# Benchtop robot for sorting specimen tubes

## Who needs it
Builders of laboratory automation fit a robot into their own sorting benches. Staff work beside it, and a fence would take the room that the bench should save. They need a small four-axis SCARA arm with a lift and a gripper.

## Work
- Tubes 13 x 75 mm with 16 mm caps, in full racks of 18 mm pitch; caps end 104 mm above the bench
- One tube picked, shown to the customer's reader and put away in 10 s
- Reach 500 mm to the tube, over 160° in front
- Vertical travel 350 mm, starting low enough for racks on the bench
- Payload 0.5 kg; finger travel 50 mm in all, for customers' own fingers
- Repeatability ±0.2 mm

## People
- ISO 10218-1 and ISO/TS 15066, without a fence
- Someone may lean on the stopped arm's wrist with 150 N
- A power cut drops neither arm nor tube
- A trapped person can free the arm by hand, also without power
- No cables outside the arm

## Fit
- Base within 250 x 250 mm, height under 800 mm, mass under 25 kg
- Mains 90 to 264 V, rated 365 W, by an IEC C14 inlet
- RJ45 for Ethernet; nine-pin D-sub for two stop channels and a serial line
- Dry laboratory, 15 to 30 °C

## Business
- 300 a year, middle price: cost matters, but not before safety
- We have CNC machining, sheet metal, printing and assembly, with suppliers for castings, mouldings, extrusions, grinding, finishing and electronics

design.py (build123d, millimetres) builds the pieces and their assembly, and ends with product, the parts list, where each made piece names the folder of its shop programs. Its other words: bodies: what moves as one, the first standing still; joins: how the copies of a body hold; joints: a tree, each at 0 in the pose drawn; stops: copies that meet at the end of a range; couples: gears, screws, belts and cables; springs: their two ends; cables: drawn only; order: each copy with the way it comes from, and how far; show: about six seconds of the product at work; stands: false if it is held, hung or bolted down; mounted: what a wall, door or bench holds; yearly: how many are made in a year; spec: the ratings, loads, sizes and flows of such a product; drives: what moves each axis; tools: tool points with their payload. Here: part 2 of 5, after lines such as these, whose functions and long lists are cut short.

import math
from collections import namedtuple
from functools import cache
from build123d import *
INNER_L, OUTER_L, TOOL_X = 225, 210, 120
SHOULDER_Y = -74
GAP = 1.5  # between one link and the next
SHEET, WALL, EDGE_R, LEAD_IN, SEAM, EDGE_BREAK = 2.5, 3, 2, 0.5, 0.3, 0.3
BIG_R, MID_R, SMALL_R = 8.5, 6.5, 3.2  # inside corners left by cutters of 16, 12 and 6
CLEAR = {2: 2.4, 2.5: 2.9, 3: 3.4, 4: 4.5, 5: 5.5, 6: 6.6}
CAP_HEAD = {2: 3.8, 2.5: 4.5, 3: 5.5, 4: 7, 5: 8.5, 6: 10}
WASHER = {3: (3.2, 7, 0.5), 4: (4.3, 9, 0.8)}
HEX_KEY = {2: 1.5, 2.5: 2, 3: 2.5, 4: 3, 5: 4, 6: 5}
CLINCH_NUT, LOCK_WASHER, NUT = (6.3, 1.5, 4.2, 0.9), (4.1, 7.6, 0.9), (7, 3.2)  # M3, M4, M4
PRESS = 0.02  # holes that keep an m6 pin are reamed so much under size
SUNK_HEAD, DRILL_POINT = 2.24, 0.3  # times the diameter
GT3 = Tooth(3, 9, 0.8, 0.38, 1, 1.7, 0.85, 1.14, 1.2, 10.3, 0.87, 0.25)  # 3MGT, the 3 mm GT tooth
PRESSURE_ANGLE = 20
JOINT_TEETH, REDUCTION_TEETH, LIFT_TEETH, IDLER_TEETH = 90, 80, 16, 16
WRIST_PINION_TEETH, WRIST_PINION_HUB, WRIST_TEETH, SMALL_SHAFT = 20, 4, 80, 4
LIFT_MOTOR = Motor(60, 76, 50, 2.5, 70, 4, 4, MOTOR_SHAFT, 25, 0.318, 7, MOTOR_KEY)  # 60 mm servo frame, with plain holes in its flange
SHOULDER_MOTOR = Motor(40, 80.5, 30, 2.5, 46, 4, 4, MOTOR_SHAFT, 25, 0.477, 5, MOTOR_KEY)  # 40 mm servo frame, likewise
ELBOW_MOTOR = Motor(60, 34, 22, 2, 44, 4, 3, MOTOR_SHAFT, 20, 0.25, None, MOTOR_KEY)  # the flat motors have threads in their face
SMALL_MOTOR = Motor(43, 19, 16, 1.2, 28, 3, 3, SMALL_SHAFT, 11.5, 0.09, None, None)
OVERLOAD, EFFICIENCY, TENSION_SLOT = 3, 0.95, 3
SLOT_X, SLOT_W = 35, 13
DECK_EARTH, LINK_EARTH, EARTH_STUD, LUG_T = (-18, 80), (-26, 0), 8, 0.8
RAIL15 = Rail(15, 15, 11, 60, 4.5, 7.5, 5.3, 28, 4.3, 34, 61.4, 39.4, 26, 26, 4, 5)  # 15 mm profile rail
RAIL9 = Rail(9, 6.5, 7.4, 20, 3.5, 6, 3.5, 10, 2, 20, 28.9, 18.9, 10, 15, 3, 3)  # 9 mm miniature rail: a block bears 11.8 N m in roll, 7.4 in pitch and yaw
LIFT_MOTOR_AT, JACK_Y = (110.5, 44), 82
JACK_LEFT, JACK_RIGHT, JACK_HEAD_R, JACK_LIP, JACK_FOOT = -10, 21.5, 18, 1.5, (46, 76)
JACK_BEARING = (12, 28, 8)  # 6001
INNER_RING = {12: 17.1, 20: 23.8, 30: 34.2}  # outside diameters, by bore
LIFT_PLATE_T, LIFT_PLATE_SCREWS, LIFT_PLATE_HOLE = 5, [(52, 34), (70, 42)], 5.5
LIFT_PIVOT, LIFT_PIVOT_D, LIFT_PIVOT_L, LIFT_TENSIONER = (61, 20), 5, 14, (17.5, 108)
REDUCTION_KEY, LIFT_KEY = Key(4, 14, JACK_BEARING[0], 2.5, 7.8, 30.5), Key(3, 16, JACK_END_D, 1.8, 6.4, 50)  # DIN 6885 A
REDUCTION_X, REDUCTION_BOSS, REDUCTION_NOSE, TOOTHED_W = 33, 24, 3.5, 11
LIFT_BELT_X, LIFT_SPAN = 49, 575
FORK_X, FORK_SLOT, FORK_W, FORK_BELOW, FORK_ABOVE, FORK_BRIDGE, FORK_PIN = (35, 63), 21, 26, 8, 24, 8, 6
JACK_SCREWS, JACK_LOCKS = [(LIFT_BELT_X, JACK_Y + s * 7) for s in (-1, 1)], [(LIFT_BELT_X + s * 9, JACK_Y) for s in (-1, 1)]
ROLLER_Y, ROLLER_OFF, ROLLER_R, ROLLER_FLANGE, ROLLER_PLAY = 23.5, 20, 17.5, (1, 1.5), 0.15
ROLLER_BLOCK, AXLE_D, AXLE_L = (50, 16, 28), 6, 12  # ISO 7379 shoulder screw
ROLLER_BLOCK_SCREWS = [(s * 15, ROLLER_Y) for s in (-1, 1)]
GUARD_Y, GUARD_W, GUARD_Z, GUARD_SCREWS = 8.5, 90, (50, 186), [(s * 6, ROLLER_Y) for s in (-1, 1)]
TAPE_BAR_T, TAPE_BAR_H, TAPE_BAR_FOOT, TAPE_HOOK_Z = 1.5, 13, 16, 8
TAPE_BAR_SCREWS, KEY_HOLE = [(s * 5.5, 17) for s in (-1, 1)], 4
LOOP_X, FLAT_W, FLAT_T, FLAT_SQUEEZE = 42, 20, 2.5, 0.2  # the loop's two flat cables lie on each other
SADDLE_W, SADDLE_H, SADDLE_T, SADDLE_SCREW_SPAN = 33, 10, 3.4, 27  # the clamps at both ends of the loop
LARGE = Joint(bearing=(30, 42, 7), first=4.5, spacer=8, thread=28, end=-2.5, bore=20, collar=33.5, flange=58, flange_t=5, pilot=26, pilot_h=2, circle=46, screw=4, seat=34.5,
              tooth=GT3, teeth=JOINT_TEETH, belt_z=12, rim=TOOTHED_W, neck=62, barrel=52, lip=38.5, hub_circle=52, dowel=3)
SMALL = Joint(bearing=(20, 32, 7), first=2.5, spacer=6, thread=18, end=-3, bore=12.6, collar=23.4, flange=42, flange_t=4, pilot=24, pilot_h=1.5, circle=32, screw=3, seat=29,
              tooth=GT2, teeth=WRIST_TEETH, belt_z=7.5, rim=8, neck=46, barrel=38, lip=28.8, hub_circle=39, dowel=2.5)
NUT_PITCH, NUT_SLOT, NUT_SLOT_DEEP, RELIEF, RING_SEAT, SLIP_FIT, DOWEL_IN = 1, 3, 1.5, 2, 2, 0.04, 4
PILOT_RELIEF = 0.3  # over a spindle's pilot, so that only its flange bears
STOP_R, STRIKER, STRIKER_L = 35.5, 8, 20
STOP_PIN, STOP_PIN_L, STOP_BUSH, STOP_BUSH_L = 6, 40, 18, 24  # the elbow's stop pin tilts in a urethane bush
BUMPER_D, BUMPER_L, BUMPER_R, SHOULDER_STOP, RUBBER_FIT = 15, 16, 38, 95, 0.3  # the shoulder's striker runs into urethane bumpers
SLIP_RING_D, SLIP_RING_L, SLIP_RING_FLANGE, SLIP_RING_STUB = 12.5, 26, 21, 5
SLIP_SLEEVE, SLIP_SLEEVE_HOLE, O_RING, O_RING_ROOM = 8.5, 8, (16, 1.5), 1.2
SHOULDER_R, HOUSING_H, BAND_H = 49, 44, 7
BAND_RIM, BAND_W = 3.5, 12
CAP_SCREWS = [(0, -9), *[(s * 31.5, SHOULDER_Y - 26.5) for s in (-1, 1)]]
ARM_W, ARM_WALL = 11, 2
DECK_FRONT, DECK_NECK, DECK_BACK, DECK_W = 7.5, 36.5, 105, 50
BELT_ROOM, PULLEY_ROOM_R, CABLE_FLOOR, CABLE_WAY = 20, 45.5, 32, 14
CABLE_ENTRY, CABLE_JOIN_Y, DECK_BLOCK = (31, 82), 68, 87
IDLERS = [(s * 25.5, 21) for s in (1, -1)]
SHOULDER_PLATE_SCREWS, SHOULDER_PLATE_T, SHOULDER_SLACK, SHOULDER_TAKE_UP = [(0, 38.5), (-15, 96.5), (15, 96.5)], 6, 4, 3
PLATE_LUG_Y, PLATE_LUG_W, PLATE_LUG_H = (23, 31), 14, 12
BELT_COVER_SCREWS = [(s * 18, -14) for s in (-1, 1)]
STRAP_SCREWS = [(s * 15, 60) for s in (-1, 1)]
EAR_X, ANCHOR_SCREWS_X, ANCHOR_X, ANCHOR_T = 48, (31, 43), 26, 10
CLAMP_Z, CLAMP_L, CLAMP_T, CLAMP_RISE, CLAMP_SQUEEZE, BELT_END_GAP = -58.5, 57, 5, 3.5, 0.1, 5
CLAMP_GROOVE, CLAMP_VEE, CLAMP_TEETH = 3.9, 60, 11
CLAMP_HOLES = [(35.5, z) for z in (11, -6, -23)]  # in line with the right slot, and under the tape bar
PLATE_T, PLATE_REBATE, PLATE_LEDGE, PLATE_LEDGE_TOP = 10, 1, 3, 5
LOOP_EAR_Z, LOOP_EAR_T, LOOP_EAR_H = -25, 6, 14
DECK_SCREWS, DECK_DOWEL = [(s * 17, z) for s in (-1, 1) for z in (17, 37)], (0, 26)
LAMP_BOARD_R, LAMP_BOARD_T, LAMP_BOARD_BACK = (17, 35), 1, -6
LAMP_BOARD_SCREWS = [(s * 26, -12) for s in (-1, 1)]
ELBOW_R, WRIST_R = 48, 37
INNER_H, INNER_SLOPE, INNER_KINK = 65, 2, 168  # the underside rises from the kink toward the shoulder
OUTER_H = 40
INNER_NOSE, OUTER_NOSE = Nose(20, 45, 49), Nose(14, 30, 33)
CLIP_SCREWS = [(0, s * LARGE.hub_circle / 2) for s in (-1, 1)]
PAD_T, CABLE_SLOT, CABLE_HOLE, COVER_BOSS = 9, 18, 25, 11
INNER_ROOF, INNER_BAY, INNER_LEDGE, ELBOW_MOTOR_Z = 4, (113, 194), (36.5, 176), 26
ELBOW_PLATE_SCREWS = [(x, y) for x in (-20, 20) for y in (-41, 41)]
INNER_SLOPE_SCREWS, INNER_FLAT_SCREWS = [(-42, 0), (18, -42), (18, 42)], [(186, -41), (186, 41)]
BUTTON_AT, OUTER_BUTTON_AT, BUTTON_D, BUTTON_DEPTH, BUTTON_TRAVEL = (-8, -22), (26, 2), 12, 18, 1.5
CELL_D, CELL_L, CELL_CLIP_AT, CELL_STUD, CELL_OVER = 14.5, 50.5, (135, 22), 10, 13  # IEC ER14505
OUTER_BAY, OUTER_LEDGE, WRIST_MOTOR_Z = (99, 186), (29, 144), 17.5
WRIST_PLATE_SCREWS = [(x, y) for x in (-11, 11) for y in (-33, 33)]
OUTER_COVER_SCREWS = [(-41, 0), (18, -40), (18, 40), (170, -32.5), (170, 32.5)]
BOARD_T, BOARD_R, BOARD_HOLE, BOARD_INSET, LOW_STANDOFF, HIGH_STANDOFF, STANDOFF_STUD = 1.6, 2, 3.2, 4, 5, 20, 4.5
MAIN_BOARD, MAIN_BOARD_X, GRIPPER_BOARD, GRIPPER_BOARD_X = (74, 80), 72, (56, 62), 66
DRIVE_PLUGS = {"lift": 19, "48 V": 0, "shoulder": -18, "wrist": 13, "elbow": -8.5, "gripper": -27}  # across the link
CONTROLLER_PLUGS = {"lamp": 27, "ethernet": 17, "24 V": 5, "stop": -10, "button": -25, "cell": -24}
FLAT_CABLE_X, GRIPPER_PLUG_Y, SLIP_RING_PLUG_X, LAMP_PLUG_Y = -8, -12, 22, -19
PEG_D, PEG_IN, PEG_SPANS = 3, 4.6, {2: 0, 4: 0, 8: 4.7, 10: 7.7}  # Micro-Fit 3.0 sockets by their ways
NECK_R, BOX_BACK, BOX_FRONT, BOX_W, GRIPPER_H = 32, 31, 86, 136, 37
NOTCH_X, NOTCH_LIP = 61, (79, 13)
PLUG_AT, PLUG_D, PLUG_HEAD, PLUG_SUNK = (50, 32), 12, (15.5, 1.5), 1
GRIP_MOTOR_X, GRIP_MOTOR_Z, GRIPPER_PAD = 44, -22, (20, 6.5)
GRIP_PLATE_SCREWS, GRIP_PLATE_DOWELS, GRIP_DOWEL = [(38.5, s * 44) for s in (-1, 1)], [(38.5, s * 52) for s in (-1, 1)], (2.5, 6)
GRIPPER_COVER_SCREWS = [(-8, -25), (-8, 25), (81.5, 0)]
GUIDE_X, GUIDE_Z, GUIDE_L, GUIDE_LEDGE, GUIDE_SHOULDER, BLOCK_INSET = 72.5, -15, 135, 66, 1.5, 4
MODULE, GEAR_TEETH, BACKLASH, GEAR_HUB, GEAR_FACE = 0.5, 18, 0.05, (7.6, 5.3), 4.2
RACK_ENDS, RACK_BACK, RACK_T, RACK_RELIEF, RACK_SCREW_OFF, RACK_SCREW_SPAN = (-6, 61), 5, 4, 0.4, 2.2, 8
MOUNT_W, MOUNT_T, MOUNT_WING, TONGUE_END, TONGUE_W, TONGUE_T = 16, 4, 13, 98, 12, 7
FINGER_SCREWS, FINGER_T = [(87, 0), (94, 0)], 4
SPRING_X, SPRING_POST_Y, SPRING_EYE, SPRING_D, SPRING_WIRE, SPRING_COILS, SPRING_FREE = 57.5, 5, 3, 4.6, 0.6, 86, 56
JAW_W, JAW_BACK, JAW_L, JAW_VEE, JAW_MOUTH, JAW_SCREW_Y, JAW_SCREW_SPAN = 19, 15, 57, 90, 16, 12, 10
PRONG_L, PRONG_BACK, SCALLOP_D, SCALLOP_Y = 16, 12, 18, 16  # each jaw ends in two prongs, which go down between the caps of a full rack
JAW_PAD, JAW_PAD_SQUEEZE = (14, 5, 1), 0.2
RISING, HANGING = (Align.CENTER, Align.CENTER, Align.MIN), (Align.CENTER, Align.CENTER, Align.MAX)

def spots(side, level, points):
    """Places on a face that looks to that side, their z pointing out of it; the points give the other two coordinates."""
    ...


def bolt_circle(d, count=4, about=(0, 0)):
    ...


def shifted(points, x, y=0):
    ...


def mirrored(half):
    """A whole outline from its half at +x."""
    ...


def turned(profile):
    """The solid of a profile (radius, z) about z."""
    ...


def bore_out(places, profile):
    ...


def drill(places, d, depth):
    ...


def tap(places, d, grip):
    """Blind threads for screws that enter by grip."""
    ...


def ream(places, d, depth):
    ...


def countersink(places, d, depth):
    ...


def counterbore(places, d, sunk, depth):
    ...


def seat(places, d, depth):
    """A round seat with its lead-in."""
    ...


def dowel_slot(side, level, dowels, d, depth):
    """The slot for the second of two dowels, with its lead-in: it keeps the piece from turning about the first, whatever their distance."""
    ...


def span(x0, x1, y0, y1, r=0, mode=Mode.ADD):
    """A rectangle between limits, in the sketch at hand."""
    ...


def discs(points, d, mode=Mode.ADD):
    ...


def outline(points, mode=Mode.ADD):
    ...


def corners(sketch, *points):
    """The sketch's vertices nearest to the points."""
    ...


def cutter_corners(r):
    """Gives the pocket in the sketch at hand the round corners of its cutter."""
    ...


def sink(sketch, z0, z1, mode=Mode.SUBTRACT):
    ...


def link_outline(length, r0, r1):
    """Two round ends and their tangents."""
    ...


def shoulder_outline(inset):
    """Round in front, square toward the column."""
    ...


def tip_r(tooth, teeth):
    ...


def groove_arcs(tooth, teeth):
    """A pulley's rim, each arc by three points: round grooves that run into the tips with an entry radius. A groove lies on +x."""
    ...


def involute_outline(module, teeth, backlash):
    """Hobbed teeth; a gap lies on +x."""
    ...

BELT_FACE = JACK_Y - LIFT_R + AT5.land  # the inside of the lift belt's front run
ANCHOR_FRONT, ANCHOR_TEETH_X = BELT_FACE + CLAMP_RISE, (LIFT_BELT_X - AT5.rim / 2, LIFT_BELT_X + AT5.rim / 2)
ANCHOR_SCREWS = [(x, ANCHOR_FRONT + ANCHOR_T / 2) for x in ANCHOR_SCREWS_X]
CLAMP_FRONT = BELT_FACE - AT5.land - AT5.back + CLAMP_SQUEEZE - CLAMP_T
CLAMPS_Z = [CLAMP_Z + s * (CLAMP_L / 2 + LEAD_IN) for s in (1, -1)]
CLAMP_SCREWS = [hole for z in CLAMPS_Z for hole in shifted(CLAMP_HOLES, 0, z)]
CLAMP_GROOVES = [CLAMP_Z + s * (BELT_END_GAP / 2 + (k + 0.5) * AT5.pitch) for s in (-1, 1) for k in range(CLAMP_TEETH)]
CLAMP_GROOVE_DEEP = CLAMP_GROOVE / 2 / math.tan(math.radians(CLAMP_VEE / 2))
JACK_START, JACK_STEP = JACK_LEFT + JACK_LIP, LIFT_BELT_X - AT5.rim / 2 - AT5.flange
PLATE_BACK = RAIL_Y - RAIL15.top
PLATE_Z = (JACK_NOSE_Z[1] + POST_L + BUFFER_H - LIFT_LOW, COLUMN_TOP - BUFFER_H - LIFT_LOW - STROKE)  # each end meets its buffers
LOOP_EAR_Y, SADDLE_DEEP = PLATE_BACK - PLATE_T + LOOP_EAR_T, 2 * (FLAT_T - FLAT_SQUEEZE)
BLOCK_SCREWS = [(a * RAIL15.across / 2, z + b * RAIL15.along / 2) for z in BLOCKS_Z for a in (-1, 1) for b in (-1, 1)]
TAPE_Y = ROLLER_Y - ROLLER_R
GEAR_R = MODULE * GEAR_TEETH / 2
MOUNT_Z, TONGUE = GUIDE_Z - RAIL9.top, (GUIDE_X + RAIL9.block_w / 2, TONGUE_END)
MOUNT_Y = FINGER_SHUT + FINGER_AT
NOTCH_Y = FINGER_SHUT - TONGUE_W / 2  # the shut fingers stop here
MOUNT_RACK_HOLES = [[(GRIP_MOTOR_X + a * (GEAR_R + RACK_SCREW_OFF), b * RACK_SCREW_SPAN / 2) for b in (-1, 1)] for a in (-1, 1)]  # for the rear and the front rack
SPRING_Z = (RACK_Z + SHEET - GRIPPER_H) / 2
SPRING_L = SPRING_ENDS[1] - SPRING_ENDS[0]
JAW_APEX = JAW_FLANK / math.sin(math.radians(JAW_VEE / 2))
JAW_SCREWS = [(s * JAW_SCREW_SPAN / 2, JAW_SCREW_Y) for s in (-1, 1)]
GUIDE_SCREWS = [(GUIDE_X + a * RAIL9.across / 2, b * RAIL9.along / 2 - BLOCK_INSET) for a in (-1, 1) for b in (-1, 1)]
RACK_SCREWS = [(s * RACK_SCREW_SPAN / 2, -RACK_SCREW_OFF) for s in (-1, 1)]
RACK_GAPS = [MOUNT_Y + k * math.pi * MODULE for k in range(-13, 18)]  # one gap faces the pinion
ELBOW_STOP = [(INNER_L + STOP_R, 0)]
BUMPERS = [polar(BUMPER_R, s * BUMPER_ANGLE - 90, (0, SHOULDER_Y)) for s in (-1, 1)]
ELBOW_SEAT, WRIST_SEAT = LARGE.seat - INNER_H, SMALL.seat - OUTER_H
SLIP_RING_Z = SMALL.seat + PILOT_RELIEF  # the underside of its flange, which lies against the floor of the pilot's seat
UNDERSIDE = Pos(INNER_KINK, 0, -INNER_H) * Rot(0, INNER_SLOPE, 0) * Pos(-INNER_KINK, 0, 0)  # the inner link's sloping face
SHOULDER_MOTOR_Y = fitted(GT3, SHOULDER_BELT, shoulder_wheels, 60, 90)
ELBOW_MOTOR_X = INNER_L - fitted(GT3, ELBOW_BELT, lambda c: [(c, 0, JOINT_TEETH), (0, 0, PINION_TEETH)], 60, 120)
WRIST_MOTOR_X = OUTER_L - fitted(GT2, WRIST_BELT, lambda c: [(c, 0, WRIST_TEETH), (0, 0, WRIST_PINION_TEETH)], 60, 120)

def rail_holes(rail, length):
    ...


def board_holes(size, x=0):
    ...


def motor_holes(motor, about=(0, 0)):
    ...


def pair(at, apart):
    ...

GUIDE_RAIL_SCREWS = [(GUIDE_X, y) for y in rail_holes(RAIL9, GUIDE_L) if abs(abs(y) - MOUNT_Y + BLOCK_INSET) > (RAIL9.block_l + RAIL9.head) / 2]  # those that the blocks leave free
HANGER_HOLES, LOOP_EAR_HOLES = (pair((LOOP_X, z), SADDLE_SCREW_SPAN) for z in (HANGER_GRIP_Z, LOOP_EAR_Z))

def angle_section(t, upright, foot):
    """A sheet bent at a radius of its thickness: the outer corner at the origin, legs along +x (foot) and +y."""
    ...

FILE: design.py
def reduction_pulley_profile():
    r, boss, tip, c = JACK_BEARING[0] / 2, REDUCTION_BOSS / 2, tip_r(GT3, REDUCTION_TEETH), LEAD_IN
    z0, z1 = REDUCTION_X - TOOTHED_W / 2, REDUCTION_X + TOOTHED_W / 2
    return [(r + c, JACK_RIGHT), (boss - REDUCTION_NOSE, JACK_RIGHT), (boss, JACK_RIGHT + 1), (boss, z0), (tip, z0), (tip, z1), (boss, z1), (boss, JACK_STEP), (r, JACK_STEP), (r, JACK_RIGHT + c)]


def cut_teeth(tooth, teeth, z, width):
    with BuildSketch() as grooves:
        Circle(tip_r(tooth, teeth) + 1)
        add(Face(Wire([Edge.make_three_point_arc(*arc) for arc in groove_arcs(tooth, teeth)])), mode=Mode.SUBTRACT)
    return grooves.sketch, z - width / 2, z + width / 2


def make_reduction_pulley():
    with BuildPart() as pulley:
        add(turned(reduction_pulley_profile()))
        with BuildSketch(Plane.XY.offset(JACK_RIGHT)):
            span(0, REDUCTION_KEY.keyway, -REDUCTION_KEY.w / 2, REDUCTION_KEY.w / 2)
        extrude(amount=JACK_STEP - JACK_RIGHT, mode=Mode.SUBTRACT)
        sink(*cut_teeth(GT3, REDUCTION_TEETH, REDUCTION_X, TOOTHED_W))
    return pulley.part


def tension_slots(points, d, angle, travel=TENSION_SLOT):
    with Locations(*points):
        SlotCenterToCenter(travel, CLEAR[d], rotation=angle, mode=Mode.SUBTRACT)


def make_lift_motor_plate():
    """Drawn flat: x runs along the column's depth, y up. It swings on a pin, along the belt; a set screw over the motor's flange tensions the belt and holds it so."""
    (y, z), half = LIFT_MOTOR_AT, LIFT_MOTOR.size / 2
    with BuildPart() as plate:
        with BuildSketch():
            span(JACK_FOOT[0] - 2, y + half, z - half, z + half, 4)
            discs([LIFT_MOTOR_AT], LIFT_MOTOR.pilot + 0.3, Mode.SUBTRACT)
            discs(motor_holes(LIFT_MOTOR, LIFT_MOTOR_AT), LIFT_MOTOR.thread, Mode.SUBTRACT)
            discs(LIFT_PLATE_SCREWS, LIFT_PLATE_HOLE, Mode.SUBTRACT)
            discs([LIFT_PIVOT], LIFT_PIVOT_D + SLIP_FIT, Mode.SUBTRACT)
        extrude(amount=LIFT_PLATE_T)
    return plate.part


def make_idler_fork():
    """The origin lies on the idler's axis; two jack screws pull it up against the belt, and two set screws lock it there."""
    with BuildPart() as fork:
        with BuildSketch(Plane.YZ.offset(FORK_X[0])) as side:
            span(-FORK_W / 2, FORK_W / 2, -FORK_BELOW, FORK_ABOVE)
            chamfer(side.vertices().group_by(Axis.Y)[0], 6)
        extrude(amount=FORK_X[1] - FORK_X[0])
        with Locations((LIFT_BELT_X, 0, FORK_ABOVE - FORK_BRIDGE)):
            Box(FORK_SLOT, FORK_W, FORK_ABOVE + FORK_BELOW, align=HANGING, mode=Mode.SUBTRACT)
        drill(spots("left", FORK_X[0], [(0, 0)]), FORK_PIN - PRESS, FORK_X[1] - FORK_X[0])
        drill(spots("top", FORK_ABOVE, shifted(JACK_SCREWS, 0, -JACK_Y)), 4, FORK_BRIDGE)
    return fork.part


def make_belt_anchor():
    """Stands inside the lift belt and carries the housing by its ear; its grooves look forward and take the belt's two ends."""
    top, bottom, (inner, outer) = CLAMPS_Z[0] + CLAMP_L / 2, CLAMPS_Z[1] - CLAMP_L / 2, ANCHOR_TEETH_X
    with BuildPart() as anchor:
        with BuildSketch(Plane.XZ.offset(-ANCHOR_FRONT)):
            outline([(ANCHOR_X, bottom), (outer, bottom), (outer, top), (EAR_X, BELT_ROOM), (ANCHOR_X, BELT_ROOM)])
        extrude(amount=-ANCHOR_T)
        with BuildSketch(Plane.YZ.offset(inner)):
            span(BELT_FACE, ANCHOR_FRONT, bottom, top)
            with Locations(*[(BELT_FACE, z) for z in CLAMP_GROOVES]):
                outline([(0, -CLAMP_GROOVE / 2), (CLAMP_GROOVE_DEEP, 0), (0, CLAMP_GROOVE / 2)], Mode.SUBTRACT)
        extrude(amount=outer - inner)
        tap(spots("top", BELT_ROOM, ANCHOR_SCREWS), 4, 8.5)
        drill(spots("front", ANCHOR_FRONT, CLAMP_SCREWS), 4, ANCHOR_T)
    return anchor.part


def make_belt_clamp():
    """Its heel is screwed down on the anchor, and its arm presses one end of the belt into the grooves."""
    heel, end = ANCHOR_TEETH_X[0] - SEAM, ANCHOR_TEETH_X[1]
    with BuildPart() as clamp:
        with BuildSketch():
            span(ANCHOR_X, heel, CLAMP_FRONT, ANCHOR_FRONT)
            span(heel, end, CLAMP_FRONT, CLAMP_FRONT + CLAMP_T)
        extrude(amount=CLAMP_L / 2, both=True)
        drill(spots("front", CLAMP_FRONT, CLAMP_HOLES), CLEAR[4], ANCHOR_FRONT - CLAMP_FRONT)
    return clamp.part


def make_roller_block():
    with BuildPart() as block:
        with Locations((0, ROLLER_Y)):
            Box(*ROLLER_BLOCK, align=RISING)
        for side, s in (("right", 1), ("left", -1)):
            tap(spots(side, s * ROLLER_BLOCK[0] / 2, [(ROLLER_Y, ROLLER_OFF)]), 5, 10)
        tap(spots("below", 0, ROLLER_BLOCK_SCREWS), 4, 10)
        tap(spots("top", ROLLER_BLOCK[2], GUARD_SCREWS), 3, 5.5)
    return block.part


def roller_profile():
    """z = 0 is the roller block's end."""
    z0, z1, rise, w = ROLLER_PLAY, 2 * (SLOT_X - ROLLER_BLOCK[0] / 2) - ROLLER_PLAY, *ROLLER_FLANGE
    bore, pocket = AXLE_D / 2 + 0.05, 5.5
    return [(bore, z0), (ROLLER_R + rise, z0), (ROLLER_R + rise, z0 + w), (ROLLER_R, z0 + w), (ROLLER_R, z1 - w), (ROLLER_R + rise, z1 - w), (ROLLER_R + rise, z1),
            (pocket, z1), (pocket, AXLE_L - ROLLER_PLAY), (bore, AXLE_L - ROLLER_PLAY)]


def make_tape_roller():
    return turned(roller_profile())


def make_tape_bar():
    """Both slot tapes are hooked to it, above and below the carriage. A key reaches the shoulder belt's tension screw through its middle hole."""
    with BuildPart() as bar:
        with BuildSketch(Plane.YZ):
            with Locations((TAPE_Y, 0)):
                add(angle_section(TAPE_BAR_T, TAPE_BAR_H, TAPE_BAR_FOOT))
        extrude(amount=SLOT_X + ARM_W / 2, both=True)
        drill(spots("top", TAPE_BAR_T, TAPE_BAR_SCREWS), CLEAR[3], TAPE_BAR_T)
        drill(spots("front", TAPE_Y, pair((0, TAPE_HOOK_Z), 2 * SLOT_X)), CLINCH_NUT[2], TAPE_BAR_T)
        drill(spots("front", TAPE_Y, [(0, TAPE_HOOK_Z)]), KEY_HOLE, TAPE_BAR_T)
    return bar.part


# ================================================================ joints
def last_bearing(j):
    """Height of the upper bearing's top."""
    return j.first + 2 * j.bearing[2] + j.spacer


def spindle_profile(j):
    r, thread, bore, pilot, c = j.bearing[0] / 2, j.thread / 2, j.bore / 2, (j.pilot - SLIP_FIT) / 2, LEAD_IN
    step, under, top, root = j.first + c, j.seat - j.flange_t, j.seat + j.pilot_h, j.thread / 2 - 0.75
    mouth = [(bore + 2 * c, top), (bore, top - 2 * c)] if j is LARGE else [(SLIP_RING_FLANGE / 2 + 0.1, top), (SLIP_RING_FLANGE / 2 + 0.1, SLIP_RING_Z - O_RING_ROOM), (bore, SLIP_RING_Z - O_RING_ROOM)]
    return [(bore + c, j.end), (root, j.end), (thread, j.end + 0.75), (thread, step - RELIEF), (root, step - RELIEF), (root, step), (r - c, step), (r, step + c), (r, last_bearing(j)),
            (j.collar / 2, last_bearing(j)), (j.collar / 2, under), (j.flange / 2, under), (j.flange / 2, j.seat), (pilot, j.seat), (pilot, top - c), (pilot - c, top), *mouth, (bore, j.end + c)]


def spindle(j):
    """Hollow post that hangs from the link above and carries the pulley's bearings."""
    with BuildPart() as post:
        add(turned(spindle_profile(j)))
        countersink(spots("below", j.seat - j.flange_t, bolt_circle(j.circle)), j.screw, j.flange_t)
    return post.part


def hub_profile(j):
    r, tip, c = j.bearing[1] / 2, tip_r(j.tooth, j.teeth), LEAD_IN
    z0, z1, top = j.belt_z - j.rim / 2, j.belt_z + j.rim / 2, j.seat - j.flange_t - 1
    return [(r + c, -GAP), (j.neck / 2 - c, -GAP), (j.neck / 2, c - GAP), (j.neck / 2, z0), (tip, z0), (tip, z1), (j.barrel / 2, z1), (j.barrel / 2, top - c), (j.barrel / 2 - c, top),
            (j.lip / 2, top), (j.lip / 2, last_bearing(j)), (r, last_bearing(j)), (r, c - GAP)]


def joint_pulley(j):
    """Output pulley and bearing housing in one; the next link is bolted under it."""
    with BuildPart() as pulley:
        add(turned(hub_profile(j)))
        tap(spots("below", -GAP, bolt_circle(j.hub_circle)), j.screw, 1.75 * j.screw + 0.25)
        ream(spots("below", -GAP, [(j.hub_circle / 2, 0)]), j.dowel - PRESS, DOWEL_IN)
        if j is LARGE:
            drill(spots("top", j.belt_z + j.rim / 2, [(STOP_R, 0)]), STRIKER - PRESS, j.rim)
        sink(*cut_teeth(j.tooth, j.teeth, j.belt_z, j.rim))
    return pulley.part


def ring_profile(bore, outer, length, c=0.3):
    return [(bore / 2 + c, 0), (outer / 2 - c, 0), (outer / 2, c), (outer / 2, length - c), (outer / 2 - c, length), (bore / 2 + c, length), (bore / 2, length - c), (bore / 2, c)]


def outer_spacer_profile(j):
    return ring_profile(j.lip - 0.5, j.bearing[1] - SLIP_FIT, j.spacer)


def inner_spacer_profile(j):
    return ring_profile(j.bearing[0] + 0.1, j.collar, j.spacer)


def nut_profile(j):
    return ring_profile(j.thread, j.collar + 0.5, j.first - j.end)


def spindle_nut(j):
    with BuildPart() as nut:
        add(turned(nut_profile(j)))
        for turn in (0, 90):  # slots for a face spanner
            Box(2 * j.collar, NUT_SLOT, NUT_SLOT_DEEP, rotation=(0, 0, turn), align=RISING, mode=Mode.SUBTRACT)
    return nut.part


def make_joint_spindle():
    return spindle(LARGE)


def make_wrist_spindle():
    return spindle(SMALL)


def make_joint_pulley():
    return joint_pulley(LARGE)


def make_wrist_pulley():
    return joint_pulley(SMALL)


def make_joint_outer_spacer():
    """One lies between the outer rings, ground to the inner spacer's length; a second centres the next link, which clamps the rings through it."""
    # The second is shimmed in its seat to stand 0.02 proud, and is drawn flush
    return turned(outer_spacer_profile(LARGE))


def make_wrist_outer_spacer():
    return turned(outer_spacer_profile(SMALL))


def make_joint_inner_spacer():
    return turned(inner_spacer_profile(LARGE))


def make_wrist_inner_spacer():
    return turned(inner_spacer_profile(SMALL))


def make_joint_nut():
    return spindle_nut(LARGE)


def make_wrist_nut():
    return spindle_nut(SMALL)


def spindle_seat(j, at, z, through=0):
    """Pilot and threads for a spindle, in the piece at hand."""
    seat(spots("below", z, [at]), j.pilot, j.pilot_h + PILOT_RELIEF)
    screws = spots("below", z, bolt_circle(j.circle, about=at))
    drill(screws, j.screw, through) if through else tap(screws, j.screw, 3 + j.screw)


def hub_face(j, thickness, bore):
    """Seat, screw holes and dowel hole by which the piece at hand hangs from a joint pulley."""
    seat(spots("top", 0, [(0, 0)]), j.bearing[1], RING_SEAT)
    drill(spots("top", 0, [(0, 0)]), bore, thickness)
    drill(spots("top", 0, bolt_circle(j.hub_circle)), CLEAR[j.screw], thickness)
    drill(spots("top", 0, [(j.hub_circle / 2, 0)]), j.dowel, thickness)


# ================================================================ carriage and shoulder
def make_carriage_plate():
    # Joins the shoulder housing to the rail's blocks
    front, side = PLATE_BACK - PLATE_T, DECK_W / 2
    ear = (LOOP_EAR_Z - LOOP_EAR_H / 2, LOOP_EAR_Z + LOOP_EAR_H / 2)
    with BuildPart() as plate:
        with BuildSketch(Plane.XZ.offset(-front)) as plan:
            span(-side, side, *PLATE_Z, 4)
            span(side, LOOP_X + SADDLE_W / 2, *ear)  # the loop's moving end is clamped on this ear
            fillet(corners(plan, (side, ear[0]), (side, ear[1])), MID_R)
        extrude(amount=-PLATE_T - PLATE_LEDGE)
        with BuildSketch(Plane.XZ.offset(-PLATE_BACK)):  # the blocks are set against the ledge that is left
            span(-side, side, *PLATE_Z)
            span(RAIL15.block_w / 2, side, PLATE_Z[0], PLATE_LEDGE_TOP, mode=Mode.SUBTRACT)
        extrude(amount=-PLATE_LEDGE, mode=Mode.SUBTRACT)
        with BuildSketch(Plane.XZ.offset(-LOOP_EAR_Y)):
            span(side, LOOP_X + SADDLE_W, *PLATE_Z)
        extrude(amount=-PLATE_T, mode=Mode.SUBTRACT)
        with BuildSketch(Plane.XZ.offset(-DECK_BACK)):  # the housing rests on this step
            span(-side, side, 0, PLATE_Z[1])
        extrude(amount=PLATE_REBATE, mode=Mode.SUBTRACT)
        counterbore(spots("front", front, BLOCK_SCREWS), 4, 4.2, PLATE_T)
        drill(spots("back", PLATE_BACK, DECK_SCREWS), CLEAR[5], PLATE_T)
        drill(spots("back", PLATE_BACK, [DECK_DOWEL]), 4, PLATE_T)
        drill(spots("front", front, LOOP_EAR_HOLES), 3, LOOP_EAR_T)
    return plate.part


def make_shoulder_housing():
    """The round housing ahead of the column, two arms through the slots, and the deck inside that carries the motor."""
    arm0, arm1, neck = SLOT_X - ARM_W / 2, SLOT_X + ARM_W / 2, DECK_W / 2
    way0, way1, way, rim = arm0 + ARM_WALL, arm1 - ARM_WALL, CABLE_WAY / 2, DECK_FRONT + SHEET
    ear, entry = (ANCHOR_FRONT - 1, ANCHOR_FRONT + ANCHOR_T + 1), CABLE_ENTRY[1]
    with BuildSketch() as plan:
        add(shoulder_outline(0))
        span(-arm1, arm1, -2 * GAP, DECK_NECK)
        span(-neck, neck, DECK_NECK, DECK_BACK)
        span(neck, EAR_X, *ear)
        fillet(corners(plan, (arm1, -GAP), (-arm1, -GAP), (neck, DECK_NECK), (-neck, DECK_NECK), (neck, ear[0]), (neck, ear[1])), SMALL_R)
        span(-arm0, arm0, -GAP, DECK_FRONT, SMALL_R, Mode.SUBTRACT)  # the front cover passes here
    with BuildSketch() as belt_room:
        add(shoulder_outline(SHOULDER_R - PULLEY_ROOM_R))
        for s in (-1, 1):
            span(s * way0, s * way1, -10, 16)
        outline(mirrored([(way1, rim), (way1, DECK_NECK - SHEET), (way1 - 8, DECK_NECK - SHEET), (way1 - 8, DECK_NECK + 2), (EAR_X + 8, DECK_NECK + 2), (EAR_X + 8, ear[1] + 8),
                          (neck, ear[1] + 8), (neck, 61), (19, 61), (17, DECK_BLOCK)]))
        span(-27, 27, -26, 0, 4, Mode.SUBTRACT)
        outline(mirrored([(12, DECK_FRONT), (12, 34), (7, 52)]), Mode.SUBTRACT)
        cutter_corners(SMALL_R)
    with BuildSketch() as cable_room:
        for s in (-1, 1):
            span(s * way0, s * way1, -12, 16)
        outline(mirrored([(way1, -5), (way1, -16), (22, -32), (way, -31)]))
        outline(mirrored([(way1, rim), (way1, 24), (20, 38), (way, 54), (way, 64)]))
        outline([(-way, 60), (way, 60), (way, CABLE_JOIN_Y - 4), (neck, entry - 11), (neck, entry + 6), (-way, CABLE_JOIN_Y + 5)])
        span(-9, 9, -15, 0, 4, Mode.SUBTRACT)
        span(-10, 10, DECK_FRONT - 4, 22, 4, Mode.SUBTRACT)
        span(neck - 1.5, EAR_X + 8, ear[0] - 7, ear[1] + 7)
        cutter_corners(SMALL_R)
    with BuildSketch() as spindle_way:
        outline(mirrored([(22, -22), (22, -32), (10, -48), (10, SHOULDER_Y - 10)]))
        cutter_corners(BIG_R)
    with BuildSketch() as stop_room:  # the striker runs in this slot, and meets the bumpers in its ends two degrees past the shoulder's range
        with BuildLine() as swing:
            CenterArc((0, SHOULDER_Y), STOP_R, -90 - SHOULDER_STOP - 7, 2 * SHOULDER_STOP + 14)
        SlotArc(swing.wire(), 2 * MID_R)
        discs([(0, SHOULDER_Y)], LARGE.flange + 1)
        discs(BUMPERS, BUMPER_D - RUBBER_FIT)
    with BuildPart() as housing:
        sink(plan.sketch, 0, HOUSING_H, Mode.ADD)
        sink(shoulder_outline(SHOULDER_R - PULLEY_ROOM_R), 0, SHEET)
        sink(belt_room.sketch, 0, BELT_ROOM)
        sink(stop_room.sketch, 0, LARGE.seat)
        sink(cable_room.sketch, CABLE_FLOOR, HOUSING_H)
        sink(spindle_way.sketch, LARGE.seat + LARGE.pilot_h, HOUSING_H)
        spindle_seat(LARGE, (0, SHOULDER_Y), LARGE.seat, HOUSING_H - LARGE.seat)
        drill(spots("below", BELT_ROOM, IDLERS), 4, CABLE_FLOOR - BELT_ROOM)
        counterbore(spots("top", CABLE_FLOOR, ANCHOR_SCREWS), 4, 4.2, CABLE_FLOOR - BELT_ROOM)
        tap(spots("below", 0, SHOULDER_PLATE_SCREWS), 4, 7.2)
        tap(spots("top", HOUSING_H, [DECK_EARTH]), 4, 6.3)
        ream(spots("back", DECK_BACK, [DECK_DOWEL]), 4 - PRESS, 7)
        tap(spots("below", 0, TAPE_BAR_SCREWS) + spots("below", SHEET, BELT_COVER_SCREWS), 3, 6.5)
        tap(spots("top", HOUSING_H, TAPE_BAR_SCREWS + STRAP_SCREWS), 3, 6.5)
        tap(spots("top", HOUSING_H, CAP_SCREWS + shifted(LAMP_BOARD_SCREWS, 0, SHOULDER_Y)), 3, 5)
        tap(spots("back", DECK_BACK, DECK_SCREWS), 5, 11)
    return housing.part


def make_belt_cover():
    # Closes the belt room behind the inner link, whose round end its notch clears, so that it comes off with the arm in place
    with BuildPart() as cover:
        with BuildSketch() as plan:
            add(shoulder_outline(SHOULDER_R - PULLEY_ROOM_R + 0.3))
            span(-SHOULDER_R, SHOULDER_R, SHOULDER_Y, SHOULDER_Y - SHOULDER_R, mode=Mode.SUBTRACT)
            discs([(0, SHOULDER_Y)], 2 * SHOULDER_R + 2, Mode.SUBTRACT)
            fillet(plan.vertices().group_by(Axis.Y)[0], LEAD_IN)
        extrude(amount=SHEET)
        countersink(spots("below", 0, BELT_COVER_SCREWS), 3, SHEET)
    return cover.part


def make_shoulder_motor_plate():
    # Slides under the deck: forward to let the pinion into the belt, and back when the screw in its lug is turned out against the tape bar
    side, back = DECK_W / 2 - 1, DECK_BACK - PLATE_REBATE - SHOULDER_TAKE_UP - LEAD_IN
    with BuildPart() as plate:
        with BuildSketch() as plan:
            outline(mirrored([(PLATE_LUG_W / 2, PLATE_LUG_Y[0]), (PLATE_LUG_W / 2, PLATE_LUG_Y[1]), (side, SHOULDER_MOTOR_Y - side), (side, back)]))
            fillet(corners(plan, *pair((0, PLATE_LUG_Y[1]), PLATE_LUG_W)), MID_R)
            discs([(0, SHOULDER_MOTOR_Y)], SHOULDER_MOTOR.pilot + SLIP_FIT, Mode.SUBTRACT)
            discs(motor_holes(SHOULDER_MOTOR, (0, SHOULDER_MOTOR_Y)), SHOULDER_MOTOR.thread, Mode.SUBTRACT)
            tension_slots(shifted(SHOULDER_PLATE_SCREWS, 0, (SHOULDER_SLACK - SHOULDER_TAKE_UP) / 2), 4, 90, SHOULDER_SLACK + SHOULDER_TAKE_UP)
        extrude(amount=-PLATE_LUG_H)
        with BuildSketch(Plane.XY.offset(-SHOULDER_PLATE_T)):
            span(-side, side, PLATE_LUG_Y[1], back)
        extrude(amount=-PLATE_LUG_H, mode=Mode.SUBTRACT)
        drill(spots("front", PLATE_LUG_Y[0], [(0, -TAPE_HOOK_Z)]), 4, PLATE_LUG_Y[1] - PLATE_LUG_Y[0])
    return plate.part


def make_cable_strap():
    # Holds the harness in the deck's groove
    with BuildPart() as strap:
        with BuildSketch():
            with Locations((0, STRAP_SCREWS[0][1])):
                SlotCenterToCenter(2 * STRAP_SCREWS[1][0], 12)
            discs(STRAP_SCREWS, CLEAR[3], Mode.SUBTRACT)
        extrude(amount=SHEET)
    return strap.part


def make_light_band():
    with BuildPart() as band:
        sink(shoulder_outline(0), 0, BAND_H, Mode.ADD)
        chamfer(band.edges().group_by(Axis.Z)[-1], 2 * LEAD_IN)
        sink(shoulder_outline(BAND_RIM), BAND_H - SHEET, BAND_H)
        sink(shoulder_outline(BAND_W), 0, BAND_H)
        drill(spots("top", BAND_H - SHEET, CAP_SCREWS), CLEAR[3], BAND_H - SHEET)
    return band.part


def make_shoulder_cap():
    with BuildPart() as cap:
        sink(shoulder_outline(BAND_RIM + 0.3), 0, SHEET, Mode.ADD)
        countersink(spots("top", SHEET, CAP_SCREWS), 3, SHEET)
    return cap.part


# ================================================================ links
def link_rooms(length, r0, r1, nose, bosses, bay, ledge):
    # The hollow of a link, from its open underside up: all of it, between the motor's ledges, short of the spindle's pad, and the motor bay with the cable slot
    with BuildSketch() as whole:
        add(link_outline(length, r0 - WALL, r1 - WALL))
        span(length - nose.start, length + r1, -r0, r0, mode=Mode.SUBTRACT)
        discs([(length, 0)], 2 * nose.room)
        discs(bosses, COVER_BOSS, Mode.SUBTRACT)
        cutter_corners(BIG_R)
    with BuildSketch() as between:
        add(whole.sketch)
        for s in (-1, 1):
            span(bay[0], ledge[1], s * ledge[0], s * r0, 4, Mode.SUBTRACT)
        cutter_corners(BIG_R + 0.1)
    with BuildSketch() as short:
        add(between.sketch)
        span(bay[1], length + r0, -r0, r0, mode=Mode.SUBTRACT)
        span(bay[1] - 10, length + CABLE_SLOT / 2, -CABLE_SLOT / 2, CABLE_SLOT / 2)
        cutter_corners(BIG_R + 0.2)
    with BuildSketch() as motor_bay:
        add(short.sketch)
        span(-r0, bay[0] - 2, -r0, r0, mode=Mode.SUBTRACT)
        cutter_corners(BIG_R + 0.3)
    return whole.sketch, between.sketch, short.sketch, motor_bay.sketch


def cover_outline(length, r0, r1, nose):
    """Its notch clears the round end of the next link, so that it comes off with that link in place."""
    with BuildSketch() as plan:
        add(link_outline(length, r0, r1))
        span(length - nose.start - SEAM, length + r1, -r0, r0, mode=Mode.SUBTRACT)
        discs([(length, 0)], 2 * nose.notch, Mode.SUBTRACT)
        fillet(plan.vertices().group_by(Axis.X)[-1], 1)
    return plan.sketch


def underside_profile(rise):
    """A line in the inner link's side view that runs rise above its underside."""
    back, z = -SHOULDER_R - 1, rise - INNER_H
    return [(back, z + (INNER_KINK - back) * math.tan(math.radians(INNER_SLOPE))), (INNER_KINK, z), (INNER_L - INNER_NOSE.start, z)]


def make_inner_link():
    whole, between, short, bay = link_rooms(INNER_L, SHOULDER_R, ELBOW_R, INNER_NOSE, INNER_SLOPE_SCREWS + INNER_FLAT_SCREWS, INNER_BAY, INNER_LEDGE)
    ledge, rim = ELBOW_MOTOR_Z - INNER_H, underside_profile(SHEET)
    with BuildPart() as link:
        sink(link_outline(INNER_L, SHOULDER_R, ELBOW_R), -INNER_H, 0, Mode.ADD)
        fillet(link.edges().group_by(Axis.Z)[-1], EDGE_R)
        with BuildSketch(Plane.XZ):
            outline([*rim, (rim[-1][0], -INNER_H), (rim[0][0], -INNER_H)])
        extrude(amount=SHOULDER_R + 1, both=True, mode=Mode.SUBTRACT)
        for room, roof in ((whole, ledge), (between, ELBOW_SEAT), (short, -PAD_T), (bay, -INNER_ROOF)):
            sink(room, -INNER_H, roof)
        hub_face(LARGE, PAD_T, CABLE_HOLE)
        drill(spots("top", 0, [*CLIP_SCREWS, LINK_EARTH]), 4, PAD_T)
        spindle_seat(LARGE, (INNER_L, 0), ELBOW_SEAT)
        drill(spots("below", ELBOW_SEAT, ELBOW_STOP), STOP_BUSH - RUBBER_FIT, STOP_BUSH_L)  # the spindle's flange keeps the bush in
        tap(spots("below", ledge, shifted(ELBOW_PLATE_SCREWS, ELBOW_MOTOR_X)), 3, 7)
        tap(spots("below", -PAD_T, board_holes(MAIN_BOARD, MAIN_BOARD_X)), 3, STANDOFF_STUD)
        tap(inner_cover_screws(0), 3, SHEET + 5.5)
    return link.part


def inner_cover_screws(rise):
    return [UNDERSIDE * p for p in spots("below", rise, INNER_SLOPE_SCREWS)] + spots("below", rise - INNER_H, INNER_FLAT_SCREWS)


def make_inner_cover():
    with BuildPart() as cover:
        with BuildSketch(Plane.XZ) as side:
            outline(underside_profile(0) + underside_profile(SHEET)[::-1])
            fillet(corners(side, (INNER_KINK, -INNER_H)), 2 * SHEET)
            fillet(corners(side, (INNER_KINK, SHEET - INNER_H)), SHEET)
        extrude(amount=SHOULDER_R + 1, both=True)
        sink(cover_outline(INNER_L, SHOULDER_R, ELBOW_R, INNER_NOSE), -INNER_H - 1, 0, Mode.INTERSECT)
        drill([UNDERSIDE * p for p in spots("below", -1, [BUTTON_AT])], BUTTON_D + 0.2, 2 * SHEET)
        drill([UNDERSIDE * p for p in spots("below", -1, [CELL_CLIP_AT])], 4, 2 * SHEET)
        countersink(inner_cover_screws(0), 3, 2 * SHEET)
    return cover.part

def make_outer_link():
    whole, between, short, bay = link_rooms(OUTER_L, ELBOW_R, WRIST_R, OUTER_NOSE, OUTER_COVER_SCREWS, OUTER_BAY, OUTER_LEDGE)
    rim, ledge = SHEET - OUTER_H, WRIST_MOTOR_Z - OUTER_H
    with BuildPart() as link:
        sink(link_outline(OUTER_L, ELBOW_R, WRIST_R), -OUTER_H, 0, Mode.ADD)
        fillet(link.edges().group_by(Axis.Z)[-1], EDGE_R)
        with BuildSketch(Plane.XY.offset(rim)):
            span(-ELBOW_R - 1, OUTER_L - OUTER_NOSE.start, -ELBOW_R - 1, ELBOW_R + 1)
        extrude(amount=-SHEET, mode=Mode.SUBTRACT)
        for room, roof in ((whole, ledge), (between, WRIST_SEAT), (short, -PAD_T), (bay, -WALL)):
            sink(room, -OUTER_H, roof)
        hub_face(LARGE, PAD_T, CABLE_HOLE)
        drill(spots("top", 0, [*CLIP_SCREWS, LINK_EARTH]), 4, PAD_T)
        spindle_seat(SMALL, (OUTER_L, 0), WRIST_SEAT)
        tap(spots("below", ledge, shifted(WRIST_PLATE_SCREWS, WRIST_MOTOR_X)), 3, 7)
        tap(spots("below", -PAD_T, board_holes(GRIPPER_BOARD, GRIPPER_BOARD_X)), 3, STANDOFF_STUD)
        tap(spots("below", rim, OUTER_COVER_SCREWS), 3, 5.5)
    return link.part


def make_outer_cover():
    with BuildPart() as cover:
        sink(cover_outline(OUTER_L, ELBOW_R, WRIST_R, OUTER_NOSE), 0, SHEET, Mode.ADD)
        countersink(spots("below", 0, OUTER_COVER_SCREWS), 3, SHEET)
        drill(spots("below", 0, [OUTER_BUTTON_AT]), BUTTON_D + 0.2, SHEET)
    return cover.part


def sliding_plate(motor, screws):
    # Carries a flat motor across a link's ledges, and slides on them to tension the belt
    x, y = screws[-1]
    with BuildPart() as plate:
        with BuildSketch():
            RectangleRounded(2 * x + 14, 2 * y + 8, 4)
            Circle(motor.pilot / 2 + 0.15, mode=Mode.SUBTRACT)
            discs(motor_holes(motor), CLEAR[motor.thread], Mode.SUBTRACT)
            tension_slots(screws, 3, 0)
        extrude(amount=-SHEET)
    return plate.part


def make_elbow_motor_plate():
    return sliding_plate(ELBOW_MOTOR, ELBOW_PLATE_SCREWS)


def make_wrist_motor_plate():
    return sliding_plate(SMALL_MOTOR, WRIST_PLATE_SCREWS)


# ================================================================ gripper
@cache
def gripper_outline(inset=0):
    """A round neck under the wrist and a box across it."""
    neck, back, side = NECK_R - inset, BOX_BACK + inset, BOX_W / 2 - inset
    with BuildSketch() as plan:
        Circle(neck)
        span(0, back, -neck, neck)
        span(back, BOX_FRONT - inset, -side, side)
        fillet(corners(plan, (back, neck), (back, -neck)), MID_R + inset)
        if not inset:
            fillet(corners(plan, *[(x, s * side) for x in (back, BOX_FRONT) for s in (-1, 1)]), WALL)
    return plan.sketch


def finger_notches(x):
    with BuildSketch() as notches:
        for s in (-1, 1):
            span(x, BOX_FRONT + 10, s * NOTCH_Y, s * (BOX_W / 2 + 10), SMALL_R)
    return notches.sketch


def make_gripper_housing():
    rim = SHEET - GRIPPER_H
    with BuildSketch() as whole:
        add(gripper_outline(WALL))
        discs([(BOX_FRONT - WALL - 2.5, s * NOTCH_Y) for s in (-1, 1)], 7.6)  # room for the round root of a finger mount's tongue
        discs(GRIPPER_COVER_SCREWS, COVER_BOSS - 2, Mode.SUBTRACT)
        cutter_corners(SMALL_R)
    with BuildSketch() as past_posts:
        add(whole.sketch)
        for x, y in GRIP_PLATE_SCREWS:
            span(BOX_BACK - 5, x + 5, y - math.copysign(5, y), math.copysign(BOX_W, y), 4, Mode.SUBTRACT)
        cutter_corners(SMALL_R + 0.1)
    with BuildSketch() as rail_seat:  # the rail is set against the shoulder that is left in front
        add(past_posts.sketch)
        span(GUIDE_X + RAIL9.w / 2, BOX_FRONT, -BOX_W, BOX_W, mode=Mode.SUBTRACT)
        cutter_corners(SMALL_R + 0.2)
    with BuildSketch() as past_ledge:
        add(past_posts.sketch)
        span(GUIDE_LEDGE, BOX_FRONT, -BOX_W, BOX_W, mode=Mode.SUBTRACT)
        cutter_corners(MID_R)
    with BuildSketch() as motor_bay:
        add(past_ledge.sketch)
        span(-NECK_R, GRIPPER_PAD[0] + 2, -NECK_R, NECK_R, mode=Mode.SUBTRACT)
        cutter_corners(MID_R + 0.1)
    with BuildPart() as housing:
        sink(gripper_outline(), rim, 0, Mode.ADD)
        fillet(housing.edges().group_by(Axis.Z)[-1], EDGE_R)
        for room, roof in ((whole, GRIP_MOTOR_Z), (past_posts, GUIDE_Z - GUIDE_SHOULDER), (rail_seat, GUIDE_Z), (past_ledge, -GRIPPER_PAD[1]), (motor_bay, -SHEET)):
            sink(room.sketch, rim, roof)
        sink(finger_notches(NOTCH_X), rim, GUIDE_Z)
        sink(finger_notches(NOTCH_LIP[0]), rim, -NOTCH_LIP[1])
        hub_face(SMALL, GRIPPER_PAD[1], SLIP_SLEEVE_HOLE)
        bore_out(spots("top", 0, [PLUG_AT]), [(PLUG_HEAD[0] / 2 + 0.25, 0), (PLUG_HEAD[0] / 2 + 0.25, -PLUG_SUNK), (PLUG_D / 2, -PLUG_SUNK), (PLUG_D / 2, -SHEET)])
        tap(spots("below", GUIDE_Z, GUIDE_RAIL_SCREWS), 3, 5)
        ream(spots("below", GRIP_MOTOR_Z, GRIP_PLATE_DOWELS), GRIP_DOWEL[0] - PRESS, GRIP_DOWEL[1] - SHEET)
        drill(spots("front", -BOX_W / 2, [(SPRING_X, SPRING_Z)]), 2.5, WALL)
        tap(spots("below", GRIP_MOTOR_Z, GRIP_PLATE_SCREWS) + spots("below", rim, GRIPPER_COVER_SCREWS), 3, 5.5)
    return housing.part


def make_gripper_cover():
    with BuildPart() as cover:
        with BuildSketch():
            add(gripper_outline())
            add(finger_notches(NOTCH_X), mode=Mode.SUBTRACT)
        extrude(amount=SHEET)
        countersink(spots("below", 0, GRIPPER_COVER_SCREWS), 3, SHEET)
    return cover.part


def make_gripper_motor_plate():
    # Two dowels, in a hole and a slot, and the reamed pilot set the pinion midway between the racks
    y = GRIP_PLATE_DOWELS[1][1] + 4
    with BuildPart() as plate:
        with BuildSketch():
            span(BOX_BACK + WALL + SEAM, GRIP_MOTOR_X + 8, -y, y, WALL)
            discs([(GRIP_MOTOR_X, 0)], SMALL_MOTOR.circle + 9)
            discs([(GRIP_MOTOR_X, 0)], SMALL_MOTOR.pilot, Mode.SUBTRACT)
            discs(motor_holes(SMALL_MOTOR, (GRIP_MOTOR_X, 0)), CLEAR[3], Mode.SUBTRACT)
            discs(GRIP_PLATE_DOWELS[:1], GRIP_DOWEL[0], Mode.SUBTRACT)
        extrude(amount=-SHEET)
        dowel_slot("top", 0, GRIP_PLATE_DOWELS, GRIP_DOWEL[0], SHEET)
        countersink(spots("below", -SHEET, GRIP_PLATE_SCREWS), 3, SHEET)
    return plate.part


def gear_profile():
    bore, hub, tip, top, c = SMALL_SHAFT / 2, GEAR_HUB[0] / 2, GEAR_R + MODULE, GEAR_HUB[1] + GEAR_FACE, 0.3
    return [(bore, 0), (hub - c, 0), (hub, c), (hub, GEAR_HUB[1]), (tip, GEAR_HUB[1]), (tip, top), (bore, top)]


def make_gripper_pinion():
    with BuildPart() as pinion:
        add(turned(gear_profile()))
        with BuildSketch(Plane.XY.offset(GEAR_HUB[1])):
            Circle(2 * GEAR_R)
            add(involute_outline(MODULE, GEAR_TEETH, BACKLASH), rotation=180 / GEAR_TEETH, mode=Mode.SUBTRACT)
        extrude(amount=GEAR_FACE, mode=Mode.SUBTRACT)
        drill(spots("right", GEAR_HUB[0] / 2, [(0, GEAR_HUB[1] / 2)]), 2, GEAR_HUB[0] / 2)
    return pinion.part


def make_rack():
    # Its pitch line is the x axis, its teeth point to +y, and it hangs from its mount at the origin
    slope = math.tan(math.radians(PRESSURE_ANGLE))
    half = math.pi * MODULE / 4 + BACKLASH / 2
    with BuildPart() as rack:
        with BuildSketch():
            span(*RACK_ENDS, -RACK_BACK, MODULE)
            with Locations(*[(x, 0) for x in RACK_GAPS]):
                outline(mirrored([(half - 1.25 * MODULE * slope, -1.25 * MODULE), (half + MODULE * slope, MODULE)]), Mode.SUBTRACT)
        extrude(amount=-RACK_T)
        with BuildSketch():  # it passes under the other mount
            span(MOUNT_W / 2 + 1, RACK_ENDS[1], -RACK_BACK, MODULE)
        extrude(amount=-RACK_RELIEF, mode=Mode.SUBTRACT)
        drill(spots("top", 0, RACK_SCREWS), 2, RACK_T)
    return rack.part


def make_finger_mount():
    """Turned over, it serves the other side. Its tongue is thicker, and the step is set against the side of the guide block."""
    wing = TONGUE[0] - RAIL9.block_w - 1
    with BuildPart() as mount:
        with BuildSketch() as plan:
            span(GRIP_MOTOR_X - GEAR_R - RACK_BACK, TONGUE[0], -MOUNT_W / 2, MOUNT_W / 2)
            span(wing, TONGUE[0], -MOUNT_WING, 0)
            span(*TONGUE, -TONGUE_W / 2, TONGUE_W / 2)
            fillet(corners(plan, (TONGUE[0], TONGUE_W / 2), (TONGUE[0], -TONGUE_W / 2), (wing, -MOUNT_W / 2)), 1.7)
            fillet(plan.vertices().group_by(Axis.X)[0], WALL)
        extrude(amount=MOUNT_T / 2, both=True)
        with BuildSketch():
            add(plan.sketch)
            span(*TONGUE, -MOUNT_W, MOUNT_W, mode=Mode.INTERSECT)
        extrude(amount=TONGUE_T / 2, both=True)
        countersink(spots("top", MOUNT_T / 2, MOUNT_RACK_HOLES[0]) + spots("below", -MOUNT_T / 2, MOUNT_RACK_HOLES[1]), 2, MOUNT_T)
        drill(spots("top", MOUNT_T / 2, GUIDE_SCREWS), CLEAR[3], MOUNT_T)
        drill(spots("top", TONGUE_T / 2, GUIDE_SCREWS[-1:]) + spots("below", -TONGUE_T / 2, GUIDE_SCREWS[-1:]), CAP_HEAD[3] + 1, (TONGUE_T - MOUNT_T) / 2)  # room for a screw's head
        drill(spots("top", MOUNT_T / 2, [(SPRING_X, SPRING_POST_Y)]), 2, MOUNT_T)
        drill(spots("top", TONGUE_T / 2, FINGER_SCREWS), 3, TONGUE_T)
    return mount.part


def make_finger():
    """Reaches in from its mount to the jaw; turned over, it is the other finger."""
    y, w = JAW_SCREW_Y - MOUNT_Y, TONGUE_W / 2 - 1
    with BuildPart() as finger:
        with BuildSketch() as plan:
            points = [(TONGUE[0] + 1, w), (TONGUE[0] + 1, -w), (TONGUE[1] - 1, -w), (TOOL_X - JAW_W / 2 - 1, y - w + 1), (TOOL_X + JAW_W / 2, y - w + 1), (TOOL_X + JAW_W / 2, y + w - 1), (TOOL_X - 1, y + w - 1), (TONGUE[1] + 4, w)]
            outline(points)
            fillet(corners(plan, *points[2:4], *points[6:]), MID_R)
            fillet(corners(plan, *points[:2], *points[4:6]), EDGE_R)
            discs(FINGER_SCREWS, CLEAR[3], Mode.SUBTRACT)
            discs(shifted(JAW_SCREWS, TOOL_X, -MOUNT_Y), CLEAR[2.5], Mode.SUBTRACT)
        extrude(amount=FINGER_T / 2, both=True)
    return finger.part


def make_jaw():
    """The tube's axis is z. The vee is steep enough to centre a cap against the rubber's friction."""
    mouth = JAW_APEX - JAW_MOUTH / 2 / math.tan(math.radians(JAW_VEE / 2))
    with BuildSketch() as neighbour:  # room for the next cap in the rack
        discs([(0, SCALLOP_Y)], SCALLOP_D)
        span(-JAW_W, JAW_W, PRONG_BACK, JAW_BACK)
    with BuildPart() as jaw:
        with BuildSketch():
            outline([(0, JAW_APEX), *mirrored([(JAW_MOUTH / 2, mouth), (JAW_W / 2, mouth), (JAW_W / 2, JAW_BACK)])])
        extrude(amount=-JAW_L)
        sink(neighbour.sketch, -JAW_L, PRONG_L - JAW_L)
        tap(spots("top", 0, JAW_SCREWS), 2.5, 6)
    return jaw.part


def make_jaw_pad():
    with BuildPart() as pad:
        with BuildSketch():
            RectangleRounded(*JAW_PAD[:2], 0.5)
        extrude(amount=JAW_PAD[2])
    return pad.part


def make_grip_spring():
    # Tension spring from one finger's mount to the far wall: 5 N a finger keep the tube when power fails, and it takes under 8 N fully open
    with BuildPart() as spring:
        Cylinder(SPRING_D / 2, SPRING_L, align=RISING)
        Cylinder(SPRING_D / 2 - SPRING_WIRE, SPRING_L, align=RISING, mode=Mode.SUBTRACT)
    return spring.part


# ================================================================ boards, bare
def bare_board(size, sockets):
    """sockets: the mouth and the ways of those that stand on pegs."""
    with BuildPart() as board:
        with BuildSketch():
            RectangleRounded(*size, BOARD_R)
            discs(board_holes(size), BOARD_HOLE, Mode.SUBTRACT)
            for x, y, ways in sockets:
                discs({(x - math.copysign(PEG_IN, x), y + s * PEG_SPANS[ways] / 2) for s in (-1, 1)}, PEG_D, Mode.SUBTRACT)
        extrude(amount=BOARD_T)
    return board.part


def make_drive_board():
    return bare_board(MAIN_BOARD, [(-MAIN_BOARD[0] / 2, DRIVE_PLUGS[name], ways) for name, ways in (("lift", 10), ("48 V", 2), ("shoulder", 8))])


def make_controller_board():
    return bare_board(MAIN_BOARD, [(-MAIN_BOARD[0] / 2, -CONTROLLER_PLUGS["24 V"], 2)])


def make_gripper_board():
    return bare_board(GRIPPER_BOARD, [(-GRIPPER_BOARD[0] / 2, -GRIPPER_PLUG_Y, 8), (SLIP_RING_PLUG_X, -GRIPPER_PLUG_Y, 8)])


def make_lamp_board():
    with BuildPart() as board:
        with BuildSketch():
            Circle(LAMP_BOARD_R[1])
            Circle(LAMP_BOARD_R[0], mode=Mode.SUBTRACT)
            span(-SHOULDER_R, SHOULDER_R, LAMP_BOARD_BACK, SHOULDER_R, mode=Mode.SUBTRACT)
            discs(LAMP_BOARD_SCREWS, BOARD_HOLE, Mode.SUBTRACT)
        extrude(amount=LAMP_BOARD_T)
    return board.part


# ================================================================ bought parts
CAP, DOME, SUNK, GRUB, DOWEL, HARD_DOWEL, FLAT = "ISO4762", "ISO7380", "ISO10642", "ISO4026", "ISO2338", "ISO 8734", "ISO7089"


def ring(bore, outer, z0, z1):
    return turned([(bore / 2, z0), (outer / 2, z0), (outer / 2, z1), (bore / 2, z1)])


def hexagon(across, z0, z1, mode=Mode.ADD):
    with BuildSketch() as section:
        RegularPolygon(across / 2, 6, major_radius=False)
    sink(section.sketch, z0, z1, mode)


@cache
def fastener(standard, d, length):
    r, c = d / 2, d / 10
    if standard == FLAT:
        return ring(*WASHER[d][:2], 0, WASHER[d][2])
    if standard in (DOWEL, HARD_DOWEL):
        return turned([(0, 0), (r - c, 0), (r, c), (r, length - c), (r - c, length), (0, length)])
    head = {CAP: [(r, 0), (CAP_HEAD[d] / 2, 0), (CAP_HEAD[d] / 2, d - c), (CAP_HEAD[d] / 2 - c, d)],
            DOME: [(r, 0), (0.95 * d, 0), (0.95 * d, c), (0.72 * d, 0.38 * d), (0.42 * d, 0.55 * d)],
            SUNK: [(r, r - SUNK_HEAD * r), (SUNK_HEAD * r, 0)], GRUB: [(r, 0)]}[standard]
    top = head[-1][1]
    with BuildPart() as screw:
        add(turned([(0, -length), (r - c, -length), (r, c - length), *head, (0, top)]))
        hexagon({CAP: HEX_KEY[d], GRUB: r}.get(standard, 0.64 * d), top - 0.35 * d, top, Mode.SUBTRACT)
    return screw.part


@cache
def inner_ring(size):
    return turned(ring_profile(size[0], INNER_RING[size[0]], size[2]))


@cache
def outer_ring(size):
    """With its shields or gap seals."""
    bore, outer, w = INNER_RING[size[0]] / 2 + 0.1, size[1] / 2, size[2]
    lip = outer - bore + size[0] / 2
    return turned([(bore, 0.3), (lip, 0.3), (lip, 0), (outer - 0.3, 0), (outer, 0.3), (outer, w - 0.3), (outer - 0.3, w), (lip, w), (lip, w - 0.3), (bore, w - 0.3)])


def rail_section(rail, play):
    w, waist, h = rail.w / 2 + play, rail.waist / 2 + play, rail.h
    return mirrored([(w, 0), (w, 0.25 * h), (waist, 0.4 * h), (waist, 0.6 * h), (w, 0.75 * h), (w, h + play)])


def profile_rail(rail, length):
    """It lies on z = 0 and runs along y."""
    with BuildPart() as bar:
        with BuildSketch(Plane.XZ):
            outline(rail_section(rail, 0))
        extrude(amount=length / 2, both=True)
        bore_out(spots("top", rail.h, [(0, y) for y in rail_holes(rail, length)]), [(rail.head / 2, 0), (rail.head / 2, -rail.sink), (rail.hole / 2, -rail.sink), (rail.hole / 2, -rail.h)])
    return bar.part


def block_holes(rail):
    return [(a * rail.across / 2, b * rail.along / 2) for a in (-1, 1) for b in (-1, 1)]


@cache
def rail_block(rail):
    with BuildPart() as block:
        for length, inset in ((rail.steel_l, 0), (rail.block_l, 0.3)):  # steel body and end caps
            with BuildSketch(Plane.XZ):
                span(inset - rail.block_w / 2, rail.block_w / 2 - inset, rail.gap, rail.top - inset)
                outline(rail_section(rail, 0.03), Mode.SUBTRACT)
            extrude(amount=length / 2, both=True)
        drill(spots("top", rail.top, block_holes(rail)), rail.thread, rail.deep)
    return block.part


def rotor_size(motor):
    return motor.size / 4, -motor.length + 4, -3
